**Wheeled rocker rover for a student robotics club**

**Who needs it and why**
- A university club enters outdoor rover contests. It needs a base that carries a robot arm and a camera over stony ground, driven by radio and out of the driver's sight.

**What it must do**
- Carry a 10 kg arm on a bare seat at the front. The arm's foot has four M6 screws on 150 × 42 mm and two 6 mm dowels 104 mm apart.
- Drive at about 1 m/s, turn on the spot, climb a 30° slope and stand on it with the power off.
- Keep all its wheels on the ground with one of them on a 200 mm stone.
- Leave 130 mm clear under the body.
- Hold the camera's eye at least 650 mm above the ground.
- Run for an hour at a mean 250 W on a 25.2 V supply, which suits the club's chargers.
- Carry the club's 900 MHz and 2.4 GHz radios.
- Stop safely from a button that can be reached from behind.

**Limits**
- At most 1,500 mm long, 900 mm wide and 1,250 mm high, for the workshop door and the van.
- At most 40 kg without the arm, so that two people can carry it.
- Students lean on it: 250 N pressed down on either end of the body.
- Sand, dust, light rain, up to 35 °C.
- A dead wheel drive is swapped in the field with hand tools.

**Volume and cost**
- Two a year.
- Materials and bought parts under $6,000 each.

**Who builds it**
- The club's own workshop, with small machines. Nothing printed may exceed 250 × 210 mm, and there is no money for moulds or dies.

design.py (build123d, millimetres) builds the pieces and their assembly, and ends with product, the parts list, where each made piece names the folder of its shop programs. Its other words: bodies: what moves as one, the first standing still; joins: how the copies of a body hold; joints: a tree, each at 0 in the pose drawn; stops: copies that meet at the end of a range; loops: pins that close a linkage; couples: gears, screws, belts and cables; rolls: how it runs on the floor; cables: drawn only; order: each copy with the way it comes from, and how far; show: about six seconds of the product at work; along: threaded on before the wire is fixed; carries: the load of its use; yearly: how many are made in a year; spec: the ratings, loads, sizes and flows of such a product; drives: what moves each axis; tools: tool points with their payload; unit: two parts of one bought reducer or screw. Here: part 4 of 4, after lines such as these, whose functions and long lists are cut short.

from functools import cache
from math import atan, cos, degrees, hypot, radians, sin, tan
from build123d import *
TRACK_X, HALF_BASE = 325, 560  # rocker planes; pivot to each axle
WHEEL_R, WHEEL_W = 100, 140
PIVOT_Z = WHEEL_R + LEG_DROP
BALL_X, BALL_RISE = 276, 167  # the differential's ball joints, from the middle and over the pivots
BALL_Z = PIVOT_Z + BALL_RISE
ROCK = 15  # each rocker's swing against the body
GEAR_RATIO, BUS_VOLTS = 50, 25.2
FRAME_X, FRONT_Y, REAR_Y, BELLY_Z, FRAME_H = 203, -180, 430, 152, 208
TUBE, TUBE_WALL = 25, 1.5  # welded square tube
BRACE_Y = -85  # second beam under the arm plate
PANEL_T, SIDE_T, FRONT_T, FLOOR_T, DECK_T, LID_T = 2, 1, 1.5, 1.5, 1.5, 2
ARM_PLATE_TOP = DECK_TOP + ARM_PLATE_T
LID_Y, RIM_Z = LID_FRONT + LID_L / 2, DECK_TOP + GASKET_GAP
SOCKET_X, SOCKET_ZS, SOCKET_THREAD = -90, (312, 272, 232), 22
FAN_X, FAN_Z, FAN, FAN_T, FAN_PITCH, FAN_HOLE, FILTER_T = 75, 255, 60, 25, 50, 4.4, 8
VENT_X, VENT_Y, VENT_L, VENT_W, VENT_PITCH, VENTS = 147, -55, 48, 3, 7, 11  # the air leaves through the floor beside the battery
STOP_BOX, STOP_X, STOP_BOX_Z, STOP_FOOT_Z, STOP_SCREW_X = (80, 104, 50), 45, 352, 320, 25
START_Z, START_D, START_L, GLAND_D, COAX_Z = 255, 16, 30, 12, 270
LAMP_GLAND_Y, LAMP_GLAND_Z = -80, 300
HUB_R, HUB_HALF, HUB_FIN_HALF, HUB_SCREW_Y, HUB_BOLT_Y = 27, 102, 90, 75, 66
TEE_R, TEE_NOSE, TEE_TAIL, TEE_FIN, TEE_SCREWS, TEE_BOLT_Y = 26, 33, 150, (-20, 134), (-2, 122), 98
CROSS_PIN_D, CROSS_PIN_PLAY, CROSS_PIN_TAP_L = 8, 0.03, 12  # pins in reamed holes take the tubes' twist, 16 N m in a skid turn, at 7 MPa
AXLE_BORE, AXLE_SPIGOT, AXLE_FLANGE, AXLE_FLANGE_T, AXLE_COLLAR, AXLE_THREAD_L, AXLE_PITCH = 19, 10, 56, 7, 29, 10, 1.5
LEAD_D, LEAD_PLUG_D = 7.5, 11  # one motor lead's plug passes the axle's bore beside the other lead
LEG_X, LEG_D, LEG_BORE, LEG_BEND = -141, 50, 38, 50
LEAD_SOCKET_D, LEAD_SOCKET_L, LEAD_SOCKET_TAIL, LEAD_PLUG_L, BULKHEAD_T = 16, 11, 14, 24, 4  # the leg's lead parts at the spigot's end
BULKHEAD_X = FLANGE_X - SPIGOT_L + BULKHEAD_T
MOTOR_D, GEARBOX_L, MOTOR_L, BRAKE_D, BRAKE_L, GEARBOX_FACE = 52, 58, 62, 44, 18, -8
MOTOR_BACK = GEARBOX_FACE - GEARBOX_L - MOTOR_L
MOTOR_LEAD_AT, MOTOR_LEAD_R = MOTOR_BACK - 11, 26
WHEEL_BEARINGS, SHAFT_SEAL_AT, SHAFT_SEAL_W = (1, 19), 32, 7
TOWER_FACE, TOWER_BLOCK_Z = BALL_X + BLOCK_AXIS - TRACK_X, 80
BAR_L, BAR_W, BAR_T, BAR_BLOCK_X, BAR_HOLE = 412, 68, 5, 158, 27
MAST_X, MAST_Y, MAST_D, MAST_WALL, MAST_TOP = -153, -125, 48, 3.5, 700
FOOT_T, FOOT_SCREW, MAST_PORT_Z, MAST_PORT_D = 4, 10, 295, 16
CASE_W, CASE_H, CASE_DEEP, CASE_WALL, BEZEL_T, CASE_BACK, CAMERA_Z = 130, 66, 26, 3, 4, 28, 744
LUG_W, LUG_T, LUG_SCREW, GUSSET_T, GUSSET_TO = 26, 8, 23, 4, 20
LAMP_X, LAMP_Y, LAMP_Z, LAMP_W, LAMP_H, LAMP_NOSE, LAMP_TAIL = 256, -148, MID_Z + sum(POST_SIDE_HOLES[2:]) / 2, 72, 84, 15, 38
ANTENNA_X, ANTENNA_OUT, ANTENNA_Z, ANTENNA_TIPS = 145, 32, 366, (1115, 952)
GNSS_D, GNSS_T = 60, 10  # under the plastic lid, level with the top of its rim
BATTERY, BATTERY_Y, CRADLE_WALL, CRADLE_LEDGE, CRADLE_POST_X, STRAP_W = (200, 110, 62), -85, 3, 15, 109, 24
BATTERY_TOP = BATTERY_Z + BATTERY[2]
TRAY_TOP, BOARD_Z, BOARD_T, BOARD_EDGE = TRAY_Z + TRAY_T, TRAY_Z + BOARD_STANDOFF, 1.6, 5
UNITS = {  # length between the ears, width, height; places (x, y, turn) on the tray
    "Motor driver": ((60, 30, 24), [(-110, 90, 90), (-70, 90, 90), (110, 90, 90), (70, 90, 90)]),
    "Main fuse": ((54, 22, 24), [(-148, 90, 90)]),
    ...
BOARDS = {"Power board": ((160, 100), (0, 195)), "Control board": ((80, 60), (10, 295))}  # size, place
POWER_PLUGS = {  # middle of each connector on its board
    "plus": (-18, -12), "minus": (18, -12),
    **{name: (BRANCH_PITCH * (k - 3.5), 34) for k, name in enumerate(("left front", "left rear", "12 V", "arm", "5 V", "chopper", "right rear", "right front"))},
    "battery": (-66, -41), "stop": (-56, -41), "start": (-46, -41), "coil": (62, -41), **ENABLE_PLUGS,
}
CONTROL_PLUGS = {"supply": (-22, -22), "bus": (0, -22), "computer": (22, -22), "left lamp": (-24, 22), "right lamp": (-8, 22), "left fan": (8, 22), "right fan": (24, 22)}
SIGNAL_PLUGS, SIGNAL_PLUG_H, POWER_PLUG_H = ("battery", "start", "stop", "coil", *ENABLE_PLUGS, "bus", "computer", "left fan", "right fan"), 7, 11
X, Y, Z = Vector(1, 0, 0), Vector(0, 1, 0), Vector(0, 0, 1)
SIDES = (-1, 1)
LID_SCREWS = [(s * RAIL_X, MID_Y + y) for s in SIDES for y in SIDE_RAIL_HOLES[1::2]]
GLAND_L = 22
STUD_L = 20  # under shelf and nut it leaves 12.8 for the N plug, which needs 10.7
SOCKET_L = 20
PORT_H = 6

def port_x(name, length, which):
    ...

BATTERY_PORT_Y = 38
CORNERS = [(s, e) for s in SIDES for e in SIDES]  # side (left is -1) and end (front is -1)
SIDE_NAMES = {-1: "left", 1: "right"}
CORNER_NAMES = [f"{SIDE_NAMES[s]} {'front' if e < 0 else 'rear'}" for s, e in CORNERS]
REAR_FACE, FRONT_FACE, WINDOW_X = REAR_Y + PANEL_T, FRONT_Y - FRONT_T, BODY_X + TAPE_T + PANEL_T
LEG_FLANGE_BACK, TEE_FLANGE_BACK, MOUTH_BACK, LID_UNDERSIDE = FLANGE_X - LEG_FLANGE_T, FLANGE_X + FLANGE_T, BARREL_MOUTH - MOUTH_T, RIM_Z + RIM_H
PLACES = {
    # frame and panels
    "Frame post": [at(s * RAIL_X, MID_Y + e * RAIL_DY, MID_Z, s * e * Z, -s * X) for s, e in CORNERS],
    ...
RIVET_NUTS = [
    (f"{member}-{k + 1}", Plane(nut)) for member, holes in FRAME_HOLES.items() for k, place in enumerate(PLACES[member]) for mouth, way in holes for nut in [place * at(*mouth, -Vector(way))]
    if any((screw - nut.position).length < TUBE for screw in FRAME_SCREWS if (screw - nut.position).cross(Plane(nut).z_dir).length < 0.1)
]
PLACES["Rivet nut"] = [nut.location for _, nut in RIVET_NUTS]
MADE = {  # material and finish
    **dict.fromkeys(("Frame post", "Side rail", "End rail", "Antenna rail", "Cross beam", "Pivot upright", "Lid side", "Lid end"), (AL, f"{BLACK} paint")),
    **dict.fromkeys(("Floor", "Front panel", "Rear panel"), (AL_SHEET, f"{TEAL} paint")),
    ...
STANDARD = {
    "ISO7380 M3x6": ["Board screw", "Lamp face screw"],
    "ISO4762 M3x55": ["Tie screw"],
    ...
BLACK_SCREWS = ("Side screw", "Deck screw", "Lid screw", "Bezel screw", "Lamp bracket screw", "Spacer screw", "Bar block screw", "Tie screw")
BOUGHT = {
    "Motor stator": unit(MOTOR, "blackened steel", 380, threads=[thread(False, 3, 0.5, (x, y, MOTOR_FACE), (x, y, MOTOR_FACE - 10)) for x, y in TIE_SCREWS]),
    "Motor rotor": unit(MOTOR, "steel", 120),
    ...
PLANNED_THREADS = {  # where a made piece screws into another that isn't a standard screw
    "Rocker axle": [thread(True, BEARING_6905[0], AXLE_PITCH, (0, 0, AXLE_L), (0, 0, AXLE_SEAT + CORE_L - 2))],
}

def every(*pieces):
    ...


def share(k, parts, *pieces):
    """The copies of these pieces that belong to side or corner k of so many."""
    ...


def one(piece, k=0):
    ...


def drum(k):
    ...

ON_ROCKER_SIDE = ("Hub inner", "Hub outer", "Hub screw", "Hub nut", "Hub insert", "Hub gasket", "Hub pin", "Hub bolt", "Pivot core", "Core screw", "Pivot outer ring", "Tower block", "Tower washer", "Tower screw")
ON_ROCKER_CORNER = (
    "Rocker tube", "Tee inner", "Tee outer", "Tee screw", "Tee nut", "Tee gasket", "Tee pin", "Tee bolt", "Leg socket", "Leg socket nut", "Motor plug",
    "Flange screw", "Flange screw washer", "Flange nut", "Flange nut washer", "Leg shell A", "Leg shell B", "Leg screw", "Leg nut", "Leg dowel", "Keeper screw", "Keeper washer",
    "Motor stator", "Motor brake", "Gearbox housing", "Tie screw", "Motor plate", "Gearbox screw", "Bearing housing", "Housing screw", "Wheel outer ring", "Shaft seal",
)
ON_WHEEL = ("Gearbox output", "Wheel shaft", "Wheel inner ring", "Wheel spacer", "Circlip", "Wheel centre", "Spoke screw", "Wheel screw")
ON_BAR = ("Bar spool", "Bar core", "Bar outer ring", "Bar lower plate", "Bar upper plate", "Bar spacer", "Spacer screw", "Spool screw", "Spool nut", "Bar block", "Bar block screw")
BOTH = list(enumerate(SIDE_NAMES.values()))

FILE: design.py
BODIES = {
    "body": every("Frame post"),
    **{f"{side} rocker": share(k, 2, *ON_ROCKER_SIDE, *ON_ROCKER_CORNER) for k, side in BOTH},
    "bar": every(*ON_BAR),
    **{f"{side} upright rod": share(k, 2, "Upright rod", "Rod clip", "Ball spacer", "Rod end ball", "Ball screw") for k, side in BOTH},
    **{f"{side} cross rod": share(k, 2, "Cross rod", "Rod end nut", "Rod end eye") for k, side in BOTH},
    **{f"{corner} wheel": share(k, 4, *ON_WHEEL) + [drum(k)] for k, corner in enumerate(CORNER_NAMES)},
    **{f"{corner} rotor": share(k, 4, "Motor rotor", "Brake disc", "Gearbox sun") for k, corner in enumerate(CORNER_NAMES)},
}

# The frame and the lid's rim are TIG welded; lid top, sleeves, foam, GNSS antenna, mast foot and hat are bonded, and the windows taped.
# The bearing cores are bedded in epoxy, the leg shells solvent welded, and the motor plates bedded in heat paste.
# The axles' locknuts, and every screw in metal on the wheels, drives, pivots, lamps and differential, are set with thread locker.
# Rivet nuts are upset behind the tube's wall, and drawn as they go in
JOINS = [
    *[[one("Frame post", 2 * a + b), one("Side rail", 2 * a + up), "weld"] for a in (0, 1) for b in (0, 1) for up in (0, 1)],
    *[[one("Frame post", 2 * a + b), every("End rail", "Antenna rail")[2 * b + up], "weld"] for a in (0, 1) for b in (0, 1) for up in (0, 1)],
    *[[one("Pivot upright", a), one("Side rail", 2 * a + up), "weld"] for a in (0, 1) for up in (0, 1)],
    *[[one("Cross beam", k), one("Side rail", 2 * a + min(k, 1)), "weld"] for a in (0, 1) for k in range(3)],
    *[[one("Rivet nut", k), member, "crimp"] for k, (member, _) in enumerate(RIVET_NUTS)],
    *[[side, end, "weld"] for side in every("Lid side") for end in every("Lid end")],
    *[[rim, one(sheet), "glue"] for rim in every("Lid side", "Lid end") for sheet in ("Lid top", "Lid gasket")],
    *[[one(a, k), one(b, k), "glue"] for k in (0, 1) for a, b in (("Window tape", "Side panel"), ("Window", "Window tape"), ("Pivot seal", "Window"), ("Pivot core", "Hub inner"))],
    *[[name, one("Hub inner", k), "glue"] for k in (0, 1) for name in share(k, 2, "Hub gasket")],
    *[[one(a, k), one(b, k), "glue"] for k in range(4) for a, b in (("Tee gasket", "Tee inner"), ("Leg shell B", "Leg shell A"))],
    *[[name, one("Leg shell A", k), "glue"] for k in range(4) for name in share(k, 4, "Leg dowel")],
    ["Mast seal-1", "Deck-1", "glue"], ["GNSS antenna-1", "Lid top-1", "glue"],
    *[[one("Lid sleeve", k), one("Lid side", k // 2), "glue"] for k in range(len(LID_SCREWS))],
    ["Battery pad-1", "Battery strap-1", "glue"], ["Bar core-1", "Bar spool-1", "glue"], ["Mast-1", "Mast foot-1", "glue"], ["Hat-1", "Camera case-1", "glue"],
    *[[name, one("Pivot core", k), "press"] for k in (0, 1) for name in share(k, 2, "Pivot outer ring")],
    *[[name, one("Bearing housing", k), "press"] for k in range(4) for name in share(k, 4, "Wheel outer ring", "Shaft seal")],
    *[[name, one("Wheel shaft", k), "press"] for k in range(4) for name in share(k, 4, "Wheel inner ring")],
    *[[one("Circlip", k), one("Wheel shaft", k), "snap"] for k in range(4)],
    *[[one("Rod clip", k), one("Upright rod", k), "snap"] for k in (0, 1)],
    *[[name, "Bar core-1", "press"] for name in every("Bar outer ring")],
    *[[one("Gearbox sun", k), one("Motor rotor", k), "press"] for k in range(4)],
    *[[one("Stop pin", k), one(other, k), "press"] for k in (0, 1) for other in ("Pivot upright", "Buffer")],
    *[[one("Hub insert", k), one("Hub inner", k), "press"] for k in (0, 1)],
    *[[name, "Arm plate-1", "press"] for name in every("Arm nut")],
    *[[name, "Floor-1", "press"] for name in every("Tray standoff")],
    *[[name, "Tray-1", "press"] for name in every("Board standoff", "Tray nut")],
    *[[name, "Battery cradle-1", "press"] for name in share(0, 2, "Floor insert") + every("Strap insert")],
    *[[name, "Mast foot-1", "press"] for name in share(1, 2, "Floor insert")],
    *[[name, "Camera case-1", "press"] for name in every("Case insert", "Bezel insert")],
]

BALL_SWING = BALL_RISE * tan(radians(ROCK))
BAR_SWING = degrees(atan(BALL_SWING / BALL_X))
JOINTS = [
    *[{"name": f"{side} rocker", "type": "hinge", "on": "body", "moves": f"{side} rocker", "at": [s * TRACK_X, 0, PIVOT_Z], "axis": [1, 0, 0], "range": [-ROCK, ROCK], "holds_by": "load"} for s, side in SIDE_NAMES.items()],
    {"name": "differential", "type": "hinge", "on": "body", "moves": "bar", "at": [0, 0, BALL_Z], "axis": [0, 0, 1], "range": [-BAR_SWING, BAR_SWING]},
    *[{"name": f"{side} upright rod", "type": "slide", "on": f"{side} rocker", "moves": f"{side} upright rod", "at": [s * BALL_X, 0, PIVOT_Z + TOWER_BLOCK_Z], "axis": [0, 0, 1], "range": [0, hypot(BALL_RISE, BALL_SWING) - BALL_RISE]} for s, side in SIDE_NAMES.items()],
    *[{"name": f"{side} cross rod", "type": "slide", "on": "bar", "moves": f"{side} cross rod", "at": [s * BAR_BLOCK_X, 0, BALL_Z], "axis": [s, 0, 0], "range": [0, hypot(BALL_X, BALL_SWING) - BALL_X]} for s, side in SIDE_NAMES.items()],
    *[{"name": f"{corner} {part}", "type": "hinge", "on": f"{SIDE_NAMES[s]} rocker", "moves": f"{corner} {part}", "at": [s * (TRACK_X + x), e * HALF_BASE, WHEEL_R], "axis": [1, 0, 0]}
      for part, x in (("wheel", WHEEL_BEARINGS[1]), ("rotor", MOTOR_BACK + MOTOR_L / 2)) for corner, (s, e) in zip(CORNER_NAMES, CORNERS)],
]


# ---------------------------------------------------------------- cables
def port(name, which, k=0):
    """The mouth of a unit's socket."""
    (length, _, height), _ = UNITS[name]
    return (PLACES[name][k] * Pos(port_x(name, length, which), 0, height + PORT_H)).position


def battery_port(which):
    return Vector(port_x("Battery", BATTERY[0], which), BATTERY_Y + BATTERY_PORT_Y, BATTERY_TOP + PORT_H)


def plug(board, which):
    x, y = (POWER_PLUGS if board == "Power board" else CONTROL_PLUGS)[which]
    return (PLACES[board][0] * Pos(x, y, BOARD_T + (SIGNAL_PLUG_H if which in SIGNAL_PLUGS else POWER_PLUG_H))).position


def cable(d, colour, *points):
    """points: place and heading, and the body if it isn't the first."""
    return {"d": d, "finish": f"{colour} rubber", "through": [[body[0] if body else "body", list(Vector(place)), list(Vector(way))] for place, way, *body in points]}


def arch(d, colour, start, end):
    """A lead that rises from one socket and comes down into another."""
    across = Vector(end.X - start.X, end.Y - start.Y, 0)
    foot = max(start.Z, end.Z)
    top = Vector((start.X + end.X) / 2, (start.Y + end.Y) / 2, foot + min(across.length / 2, 70))
    return cable(d, colour, (start, Z), (top, across.normalized()), (end, -Z))


def motor_cable(k):
    """From the driver through the hollow axle, the hub and the tube, past their pins, to the socket in the tee."""
    s, e = CORNERS[k]
    start, rocker, lane, x, y = port("Motor driver", "motor", k), f"{SIDE_NAMES[s]} rocker", e * (AXLE_BORE - LEAD_D - 3) / 2, s * TRACK_X, e * HALF_BASE
    over_pin = PIVOT_Z + (CROSS_PIN_D + LEAD_D) / 2 + 1.5
    return cable(
        LEAD_D, "black", (start, Z), ((start.X, 35, PIVOT_Z - 10 + 4 * e), (0, -1, 0.3)), ((start.X + s * 40, lane, PIVOT_Z), s * X), ((s * (FRAME_X - TUBE), lane, PIVOT_Z), s * X),
        ((x - s * 28, lane, PIVOT_Z), s * X, rocker), ((x, e * 32, PIVOT_Z + 3), (0, e, 0.2), rocker),
        ((x, e * HUB_BOLT_Y, over_pin), e * Y, rocker), ((x, y - e * TEE_BOLT_Y, over_pin), e * Y, rocker), ((x, y - e * 30, PIVOT_Z), e * Y, rocker),
        ((x - s * 30, y, PIVOT_Z), -s * X, rocker), ((x + s * (BULKHEAD_X + LEAD_SOCKET_TAIL), y, PIVOT_Z), -s * X, rocker),
    )


def motor_lead(k):
    """The drive's own lead, from its plug down the leg; its slack lets the plug come out of the flange."""
    s, e = CORNERS[k]
    rocker, x, y = f"{SIDE_NAMES[s]} rocker", s * TRACK_X, e * HALF_BASE
    return cable(
        LEAD_D, "black", ((x + s * (BULKHEAD_X - LEAD_SOCKET_L - LEAD_PLUG_L), y, PIVOT_Z), -s * X, rocker), ((x + s * LEG_X, y, WHEEL_R + 130), -Z, rocker),
        ((x + s * LEG_X, y + 13, WHEEL_R + 80), -Z, rocker), ((x + s * MOTOR_LEAD_AT, y, WHEEL_R + MOTOR_LEAD_R), -Z, rocker),
    )


def from_panel(d, colour, start, way, end):
    """A lead from a fitting in a wall that runs level and then comes down into a socket."""
    across = (Vector(end.X, end.Y, start.Z) - start).normalized()
    over = Vector(end.X, end.Y, max(start.Z, end.Z + 35)) - across * 30
    return cable(d, colour, (start, way), (over, across), (end, -Z))


def lamp_cable(s):
    end, gland = plug("Control board", f"{SIDE_NAMES[s]} lamp"), Vector(s * WINDOW_X, LAMP_GLAND_Y, LAMP_GLAND_Z)
    return cable(
        5, "black", ((s * LAMP_X, LAMP_Y + LAMP_TAIL, LAMP_GLAND_Z), Y), (gland + s * GLAND_L * X, -s * X), (gland - s * 15 * X, -s * X),
        ((s * 150, LAMP_GLAND_Y + 45, LAMP_GLAND_Z), Y), ((end.X + s * 30, end.Y - 70, LAMP_GLAND_Z - 20), Y), (end, -Z),
    )


def coax(s, radio):
    stud, gland = Vector(s * ANTENNA_X, REAR_FACE + ANTENNA_OUT, ANTENNA_Z - STUD_L), Vector(s * ANTENNA_X, REAR_FACE, COAX_Z)
    return cable(5, "black", (stud, -Z), (gland + (0, 52, 24), -Z), (gland + GLAND_L * Y, -Y), (gland - 15 * Y, -Y), (port(radio, "antenna"), -Z))


def camera_cable():
    mast, end = Vector(MAST_X, MAST_Y, 0), port("Computer", "camera")
    return cable(
        4.5, "black", (mast + (0, -CASE_WALL - CASE_BACK, CAMERA_Z), Y), (mast + (0, LUG_T - CASE_BACK, CAMERA_Z), Y), (mast + (0, 0, CAMERA_Z - 20), -Z), (mast + (0, 0, MAST_TOP), -Z),
        (mast + (0, -4, MAST_PORT_Z + 22), -Z), (mast + (0, MAST_D / 2 - 4, MAST_PORT_Z), Y), ((end.X, 0, MAST_PORT_Z + 15), Y), (Vector(end.X, end.Y - 50, MAST_PORT_Z - 20), Y), (end, -Z),
    )


def gnss_cable():
    """It hangs in a loop, so that the lid can be laid aside."""
    start = Vector(0, LID_Y - GNSS_D / 2, LID_UNDERSIDE - GNSS_T / 2)
    return cable(3, "black", (start, -Y), (start + (0, -70, -35), -Z), (start + (-20, 0, -70), Y), (start + (-20, 110, -80), Y), (port("Navigation unit", "antenna"), -Z))


def stop_cable():
    gland, end = Vector(STOP_X, REAR_Y, STOP_FOOT_Z), plug("Power board", "stop")
    return cable(5, "red", (gland + 10 * Y, -Y), (gland - GLAND_L * Y, -Y), ((end.X, end.Y + 50, STOP_FOOT_Z - 20), -Y), (end, -Z))


def socket_tail(k):
    return Vector(SOCKET_X, FRONT_FACE + SOCKET_L, SOCKET_ZS[k])


# Rails and what hangs on them:
#   battery, 25.2 V (29.4 V full), 54 A peak: 60 A main fuse, then the contactor, then the power board (10 mm2); the charging socket goes to the pack's own protection board.
#   bus, 25.2 V, on the power board: a 15 A fuse and 1.5 mm2 to each motor driver (5.3 A rated, 11 A peak) and to the chopper, 7.5 A and 2 A fuses to the converters, 10 A to the arm's socket.
#   chopper: what the motors feed back and the pack can't take goes at 31 V into the dump resistor, 14 A and 440 W at most; the tray spreads its heat.
#   each motor, its Hall sensors, thermistor and brake: one cable (3 x 1.5 and 8 x 0.14 mm2), parted at the leg's flange, to its driver, which cuts the current back from 90 C; the drivers hang on the control board's CAN bus.
#   stop circuit, 25.2 V, 0.13 A, from the holder's 2 A fuse through the stop button: the start button precharges the bus and 0.4 s later pulls the contactor in, whose auxiliary contact then holds it. Nothing on the bus can feed it.
#   brakes, 25.2 V, 4 x 0.13 A, from the stop circuit to each driver's enable input and brake output: stop, a flat pack or a lost lead lets the springs close them.
#   12 V, 10 A: computer, network switch (which feeds both radios), and the control board, which switches two lamps (1.5 A each) and two fans (0.2 A each).
#   5 V, 3 A: navigation unit, which feeds its antenna. The camera takes its power from the computer's USB.
CABLES = [
    arch(6.5, "red", battery_port("plus"), port("Main fuse", "in")),
    arch(6.5, "red", port("Main fuse", "out"), port("Contactor", "in")),
    arch(6.5, "red", port("Contactor", "out"), plug("Power board", "plus")),
    arch(6.5, "black", battery_port("minus"), plug("Power board", "minus")),
    arch(3, "red", port("Main fuse", "control"), plug("Power board", "battery")),
    arch(4, "blue", port("Contactor", "coil"), plug("Power board", "coil")),
    arch(6, "red", plug("Power board", "chopper"), port("Brake chopper", "power")),
    arch(6, "white", port("Brake chopper", "resistor"), port("Dump resistor", "in")),
    stop_cable(),
    from_panel(3, "green", Vector(0, REAR_FACE - START_L, START_Z), -Y, plug("Power board", "start")),
    from_panel(5, "red", socket_tail(0), Y, battery_port("charge")),
    from_panel(5, "blue", socket_tail(1), Y, port("Network switch", "service")),
    from_panel(6, "red", socket_tail(2), (0, 1, 0.1), plug("Power board", "arm")),
    *[arch(6, "red", plug("Power board", corner), port("Motor driver", "power", k)) for k, corner in enumerate(CORNER_NAMES)],
    *[arch(3, "orange", plug("Power board", f"{corner} enable"), port("Motor driver", "enable", k)) for k, corner in enumerate(CORNER_NAMES)],
    *[lead(k) for k in range(4) for lead in (motor_cable, motor_lead)],
    *[arch(5, "red", plug("Power board", volts), port(f"Converter {volts}", "in")) for volts in ("12 V", "5 V")],
    arch(5, "yellow", port("Converter 12 V", "control"), plug("Control board", "supply")),
    arch(4, "yellow", port("Converter 12 V", "computer"), port("Computer", "power")),
    arch(4, "yellow", port("Converter 12 V", "switch"), port("Network switch", "power")),
    arch(3, "red", port("Converter 5 V", "out"), port("Navigation unit", "power")),
    arch(3, "green", plug("Control board", "bus"), port("Motor driver", "bus in", 0)),
    *[arch(3, "green", port("Motor driver", "bus out", a), port("Motor driver", "bus in", b)) for a, b in ((0, 1), (1, 3), (3, 2))],
    arch(4, "grey", port("Computer", "control"), plug("Control board", "computer")),
    arch(4, "grey", port("Computer", "navigation"), port("Navigation unit", "data")),
    arch(5, "blue", port("Computer", "network"), port("Network switch", "computer")),
    arch(5, "blue", port("Network switch", "left radio"), port("Radio 900 MHz", "network")),
    arch(5, "blue", port("Network switch", "right radio"), port("Radio 2400 MHz", "network")),
    coax(-1, "Radio 900 MHz"), coax(1, "Radio 2400 MHz"), camera_cable(), gnss_cable(),
    *[lamp_cable(s) for s in SIDES],
    *[from_panel(3, "black", Vector(s * FAN_X, REAR_Y - FAN_T, FAN_Z + FAN / 2 - 1), -Y, plug("Control board", f"{SIDE_NAMES[s]} fan")) for s in SIDES],
]


# ---------------------------------------------------------------- order of assembly
def put(names, way=None, travel=30, **more):
    step = {"put": [names] if isinstance(names, str) else names, **more}
    return step | {"from": list(way), "travel": travel} if way else step


def group(name, *steps):
    return {"group": name, "steps": list(steps)}


def bearing(name, k):
    return [one(f"{name} inner ring", k), one(f"{name} outer ring", k)]


def frame_steps():
    return [
        put("Side rail-3"), put("Pivot upright-2", Z), put("Side rail-4", Z), put("Frame post-3", -Y), put("Frame post-4", Y),
        put(every("End rail", "Antenna rail", "Cross beam"), -X), put(share(0, 2, "Side rail"), -X), put("Pivot upright-1", -X), put("Frame post-1", -X), put("Frame post-2", -X),
        *[put([one("Rivet nut", k) for k, (_, nut) in enumerate(RIVET_NUTS) if nut.z_dir.dot(way) > 0.9], way, 15) for way in (X, -X, Y, -Y, Z, -Z)],
    ]


def body_steps():
    units = every(*UNITS)
    return [
        group("cradle", put("Battery cradle-1"), put(share(0, 2, "Floor insert"), -Z), put(every("Strap insert"), Z)),
        group("strap", put("Battery strap-1"), put("Battery pad-1", -Z)),
        group(
            "floor", put("Floor-1"), put(every("Tray standoff"), -Z), put("@cradle", Z), put(share(0, 2, "Floor insert screw"), -Z),
            put("Battery-1", Z, 80), put("@strap", Z), put(every("Strap screw"), Z),
        ),
        put("@floor", -Z, 100), put(every("Floor screw"), -Z),
        group("tray", put("Tray-1"), put(every("Board standoff", "Tray nut"), -Z), put(units, Z), put(every("Unit screw"), Z), put(every(*BOARDS), Z), put(every("Board screw"), Z)),
        put("@tray", Z, 220), put(every("Tray screw"), Z),
        group(
            "rear", put("Rear panel-1"), put(every("Fan"), -Y), put(every("Fan filter"), Y), put(every("Fan screw"), Y, 50), put(every("Fan nut"), -Y), put(["Stop box-1", "Stop button-1"], Y), put(every("Stop box screw", "Stop gland"), -Y),
            put("Start button-1", Y, 40), put("Start nut-1", -Y, 40), put(share(1, 2, "Gland"), Y), put(share(1, 2, "Gland nut"), -Y), put(every("Antenna bracket"), Y), put(every("Shelf screw"), Y), put(every("Shelf nut"), -Y),
        ),
        put("@rear", Y, 60), put(every("Rear screw", "Antenna rail screw"), Y),
        put("Deck-1", Z), put(every("Deck screw"), Z),
        group("post", put("Arm plate-1"), put(every("Arm nut"), -Z), put("Bar post-1", Z), put(every("Post screw"), -Z)),
        put("@post", Z), put(every("Arm plate screw", "Arm seat screw"), Z),
    ]

def tube_steps(k):
    """One corner's tee on its tube, which then hangs on the hub's pin by itself."""
    s, _ = CORNERS[k]
    name, out, own = CORNER_NAMES[k], s * X, lambda *pieces: share(k, 4, *pieces)
    inner_bolt, outer_bolt = own("Tee bolt")
    return [
        group(
            f"{name} tube", put(own("Tee inner")), put(own("Leg socket"), out, 110), put(own("Leg socket nut"), -out), put(own("Tee pin"), out, 40), put(inner_bolt, -out),
            put(own("Tee gasket"), out), put(own("Rocker tube"), out, 60), put(own("Tee outer"), out, 40), put(own("Tee screw") + [outer_bolt], out), put(own("Tee nut"), -out, 12),
        ),
        put(f"@{name} tube", out, 60),
    ]


def drive_steps(k):
    """One corner's drive, which slides into its leg; the leg is plugged in and bolted to the tee."""
    s, e = CORNERS[k]
    name, out, own = CORNER_NAMES[k], s * X, lambda *pieces: share(k, 4, *pieces)
    sideways = (("Flange screw washer", -8 * out), ("Flange screw", -25 * out), ("Flange nut washer", 10 * out), ("Flange nut", 10 * out))
    return [
        group(
            f"{name} motor", put(own("Gearbox housing", "Gearbox sun", "Gearbox output")), put(own("Motor stator", "Motor rotor", "Motor brake", "Brake disc"), -out), put(own("Tie screw"), out, 80),
            put(own("Motor plate"), out, 40), put(own("Gearbox screw"), out),
        ),
        group(
            f"{name} drive", put(own("Bearing housing")), put(bearing("Wheel", 2 * k), -out), put(own("Wheel spacer"), out), put(bearing("Wheel", 2 * k + 1), out), put(own("Shaft seal"), out),
            put(own("Wheel shaft"), out, 60), put(own("Circlip"), -out), put(f"@{name} motor", -out, 40), put(own("Housing screw"), out, 60),
        ),
        group(
            f"{name} leg", put(own("Leg shell A")), put(own("Leg dowel"), -s * Y), put(own("Leg shell B"), -s * Y), put(own("Leg screw"), -Y), put(own("Leg nut"), Y),
            put(f"@{name} drive", out, 150), put(own("Keeper washer"), -out), put(own("Keeper screw"), -out),
        ),
        put(own("Motor plug"), -out), put(f"@{name} leg", -out, 60),
        *[put(share(2 * k + half, 8, piece), path=[list(way), list(Y * 60 * a * -e)]) for piece, way in sideways for half, a in enumerate(SIDES)],
        group(f"{name} wheel", put(drum(k)), put(own("Wheel centre"), out, 40), put(own("Spoke screw"), out, 40)),
    ]


def side_steps(k):
    """One side: its panel and lamp, its pivot."""
    s = SIDES[k]
    name, out, own, corners = SIDE_NAMES[s], s * X, lambda *pieces: share(k, 2, *pieces), (2 * k, 2 * k + 1)
    return [
        group(f"{name} panel", put(own("Side panel")), put(own("Window tape"), out), put(own("Window"), out), put(one("Gland", k), out), put(one("Gland nut", k), -out)),
        put(f"@{name} panel", out), put(own("Side screw"), out),
        put(own("Lamp bracket"), out), put(own("Lamp bracket screw"), out),
        group(f"{name} lamp", put(own("Lamp housing", "Lamp reflector", "Lamp lens")), put(own("Lamp face screw"), -Y)),
        put(f"@{name} lamp", -Y, 90), put(own("Lamp pivot screw")[0], -Z), put(own("Lamp pivot screw")[1], Z),
        put(own("Rocker axle"), out), put(own("Axle screw", "Stop pin"), out), put(own("Buffer"), out), put(own("Pivot seal"), out, 100),
        group(f"{name} core", put(own("Pivot core")), put(bearing("Pivot", 2 * k), -out), put(own("Pivot spacer"), out, 90), put(bearing("Pivot", 2 * k + 1), out, 40)),
        group(
            f"{name} hub", put(own("Hub inner")), put(own("Hub insert"), out), put(f"@{name} core", -out, 100), put(own("Core screw"), -s * Y),
            put(own("Hub pin"), out, 40), put(own("Hub bolt")[:2], -out), put(own("Hub gasket"), out),
        ),
        put(f"@{name} hub", out, 100), put(own("Axle locknut"), out, 50),
        *[step for corner in corners for step in tube_steps(corner)],
        put(own("Hub outer"), out, 40), put(own("Hub screw") + own("Hub bolt")[2:], out), put(own("Hub nut")[:2], path=[list(-7 * out), [0, 0, -40]]), put(own("Hub nut")[2:], path=[list(-7 * out), [0, 0, 100]]),
        *[step for corner in corners for step in drive_steps(corner)],
        put(own("Tower block"), Z, 80), put(own("Tower washer"), out), put(own("Tower screw"), out, 50),
        group(f"{name} rod", put(own("Upright rod")), put(own("Rod clip"), Z, 50)), put(f"@{name} rod", Z, 70), put(own("Ball spacer"), Z),
    ]


def bar_steps():
    rods = [
        step for k, s in enumerate(SIDES) for step in (
            group(f"{SIDE_NAMES[s]} link", put([one("Rod end eye", k), one("Rod end ball", k)]), put(one("Rod end nut", k), -s * X, 40), put(one("Cross rod", k), -s * X, 40)),
            put(f"@{SIDE_NAMES[s]} link", s * X, 100),
        )
    ]
    return [
        group(
            "bar", put("Bar spool-1"), put("Bar core-1", Z, 50), put(bearing("Bar", 0), -Z), put("Post spacer-1", Z, 40), put(bearing("Bar", 1), Z),
            put("Bar lower plate-1", -Z), put(every("Bar spacer", "Bar block"), Z),
            put(share(0, 2, "Spacer screw", "Spool screw") + every("Bar block screw"), -Z), put(share(0, 2, "Spool nut"), Z, 12),
            put("Bar upper plate-1", Z), put(share(1, 2, "Spacer screw", "Spool screw"), Z), put(share(1, 2, "Spool nut"), -Z, 12), *rods,
        ),
        put("@bar", Z, 60), put("Post washer-1", Z), put("Post top screw-1", Z), put(every("Ball screw"), Z, 60),
    ]


def last_steps():
    return [
        group("mast", put("Mast foot-1"), put(share(1, 2, "Floor insert"), -Z), put("Mast-1", Z, 40)),
        put("@mast", Z, 230), put(share(1, 2, "Floor insert screw"), -Z), put("Mast seal-1", Z, 350),
        group(
            "head", put("Camera case-1"), put(every("Case insert"), Y), put(every("Bezel insert"), -Y), put("Camera-1", -Y), put(every("Camera screw"), Y),
            put("Camera bezel-1", -Y), put(every("Bezel screw"), -Y), put("Mast collar-1", Y), put(every("Case screw"), Y), put("Hat-1", Z),
        ),
        put("@head", Z, 60), put(every("Collar screw"), Y),
        group("front", put("Front panel-1"), put(every("Charge socket", "Network socket", "Arm socket"), -Y), put(every("Socket nut"), Y)),
        put("@front", -Y), put(every("Front screw"), -Y),
        *[step for k, (s, _) in enumerate(CORNERS) for step in (put(f"@{CORNER_NAMES[k]} wheel", s * X, 130), put(share(k, 4, "Wheel screw"), s * X, 40))],
        group("lid", put("Lid side-1"), put(every("Lid end"), X), put("Lid side-2", X), put("Lid top-1", Z), put(every("Lid sleeve"), Z), put(["Lid gasket-1", "GNSS antenna-1"], -Z)),
        put("@lid", path=[[0, 0, 5], [450, 0, 0]]), put(every("Lid screw"), Z, 40),
        put(every("Tall antenna", "Short antenna"), Z), put(every("Antenna nut"), -Z, 20),
    ]


WHEELS = [f"{corner} wheel" for corner in CORNER_NAMES]
PAYLOAD_KG = 10
FOLDERS = dict.fromkeys(("Hub pin", "Tee pin"), "cross_pin")
product = {
    "name": "Four-wheel rocker rover",
    "yearly": 2,
    "pieces": {
        **{name: {"folder": FOLDERS.get(name, name.lower().replace(" ", "_")), "material": material, "finish": finish} | ({"threads": PLANNED_THREADS[name]} if name in PLANNED_THREADS else {}) for name, (material, finish) in MADE.items()},
        **{name: {"bought": size} | ({"finish": "stainless steel"} if size.startswith("ISO") and name not in BLACK_SCREWS else {}) for size, names in STANDARD.items() for name in names},
        **BOUGHT,
    },
    "bodies": BODIES,
    "joins": JOINS,
    "joints": JOINTS,
    "stops": [{"joint": f"{side} rocker", "at": s * ROCK, "between": [one("Hub inner", k), one("Buffer", k)]} for k, side in BOTH for s in SIDES],
    "loops": [{"type": "ball", "between": [f"{side} upright rod", f"{side} cross rod"], "at": [s * BALL_X, 0, BALL_Z], "axis": [0, 0, 1]} for s, side in SIDE_NAMES.items()],
    "couples": [{"follows": f"{corner} rotor", "drive": f"{corner} wheel", "ratio": GEAR_RATIO, "between": [one("Gearbox sun", k), one("Gearbox output", k)], "unit": True} for k, corner in enumerate(CORNER_NAMES)],
    # 0.21 N m at 4750 rpm through 50:1 at 85%; the drivers limit the peak to twice that
    "drives": [{"joint": wheel, "by": [one("Motor stator", k), one("Motor rotor", k)], "rated": 9, "peak": 18, "speed": 570, "brake": True} for k, wheel in enumerate(WHEELS)],
    "rolls": {"along": [0, -1, 0], "wheels": [[wheel, drum(k)] for k, wheel in enumerate(WHEELS)]},
    "tools": [{"on": "Arm plate-1", "at": [0, BRACE_Y, ARM_PLATE_TOP], "payload_kg": PAYLOAD_KG}],
    "carries": [{"on": ["Arm plate-1"], "newtons": 10 * PAYLOAD_KG}],
    "cables": CABLES,
    # In service the battery comes out behind the front panel, the electrics through the lid, a wheel on its six screws, a leg on its four and its plug, and then the drive on its six.
    "order": [*frame_steps(), *body_steps(), *side_steps(0), *side_steps(1), *bar_steps(), *last_steps()],
    "show": [
        {"light": True, "seconds": 0.5},
        {"move": {"roll": 600}, "seconds": 2},
        {"move": {"left rocker": 5}, "seconds": 1},
        {"move": {"left rocker": -5}, "seconds": 1.5},
        {"move": {"left rocker": 0, "roll": 0}, "seconds": 2},
    ],
    "spec": {
        "size": [2 * TRACK_X + WHEEL_W, 2 * (HALF_BASE + WHEEL_R), ANTENNA_TIPS[0]], "grams": 31000, "volts": BUS_VOLTS, "watts": 250, "run_hours": 1,
        "mates": [[name, "M6"] for name in every("Arm nut")],
        # Both fans blow filtered air in at the rear; it passes the electrics and the battery, and leaves through the floor.
        "flows": [{"of": "air", "bar": 0, "in": [s * FAN_X, REAR_Y + 1, FAN_Z + 20], "out": [s * VENT_X, VENT_Y, BELLY_Z - FLOOR_T / 2]} for s in SIDES],
    },
}
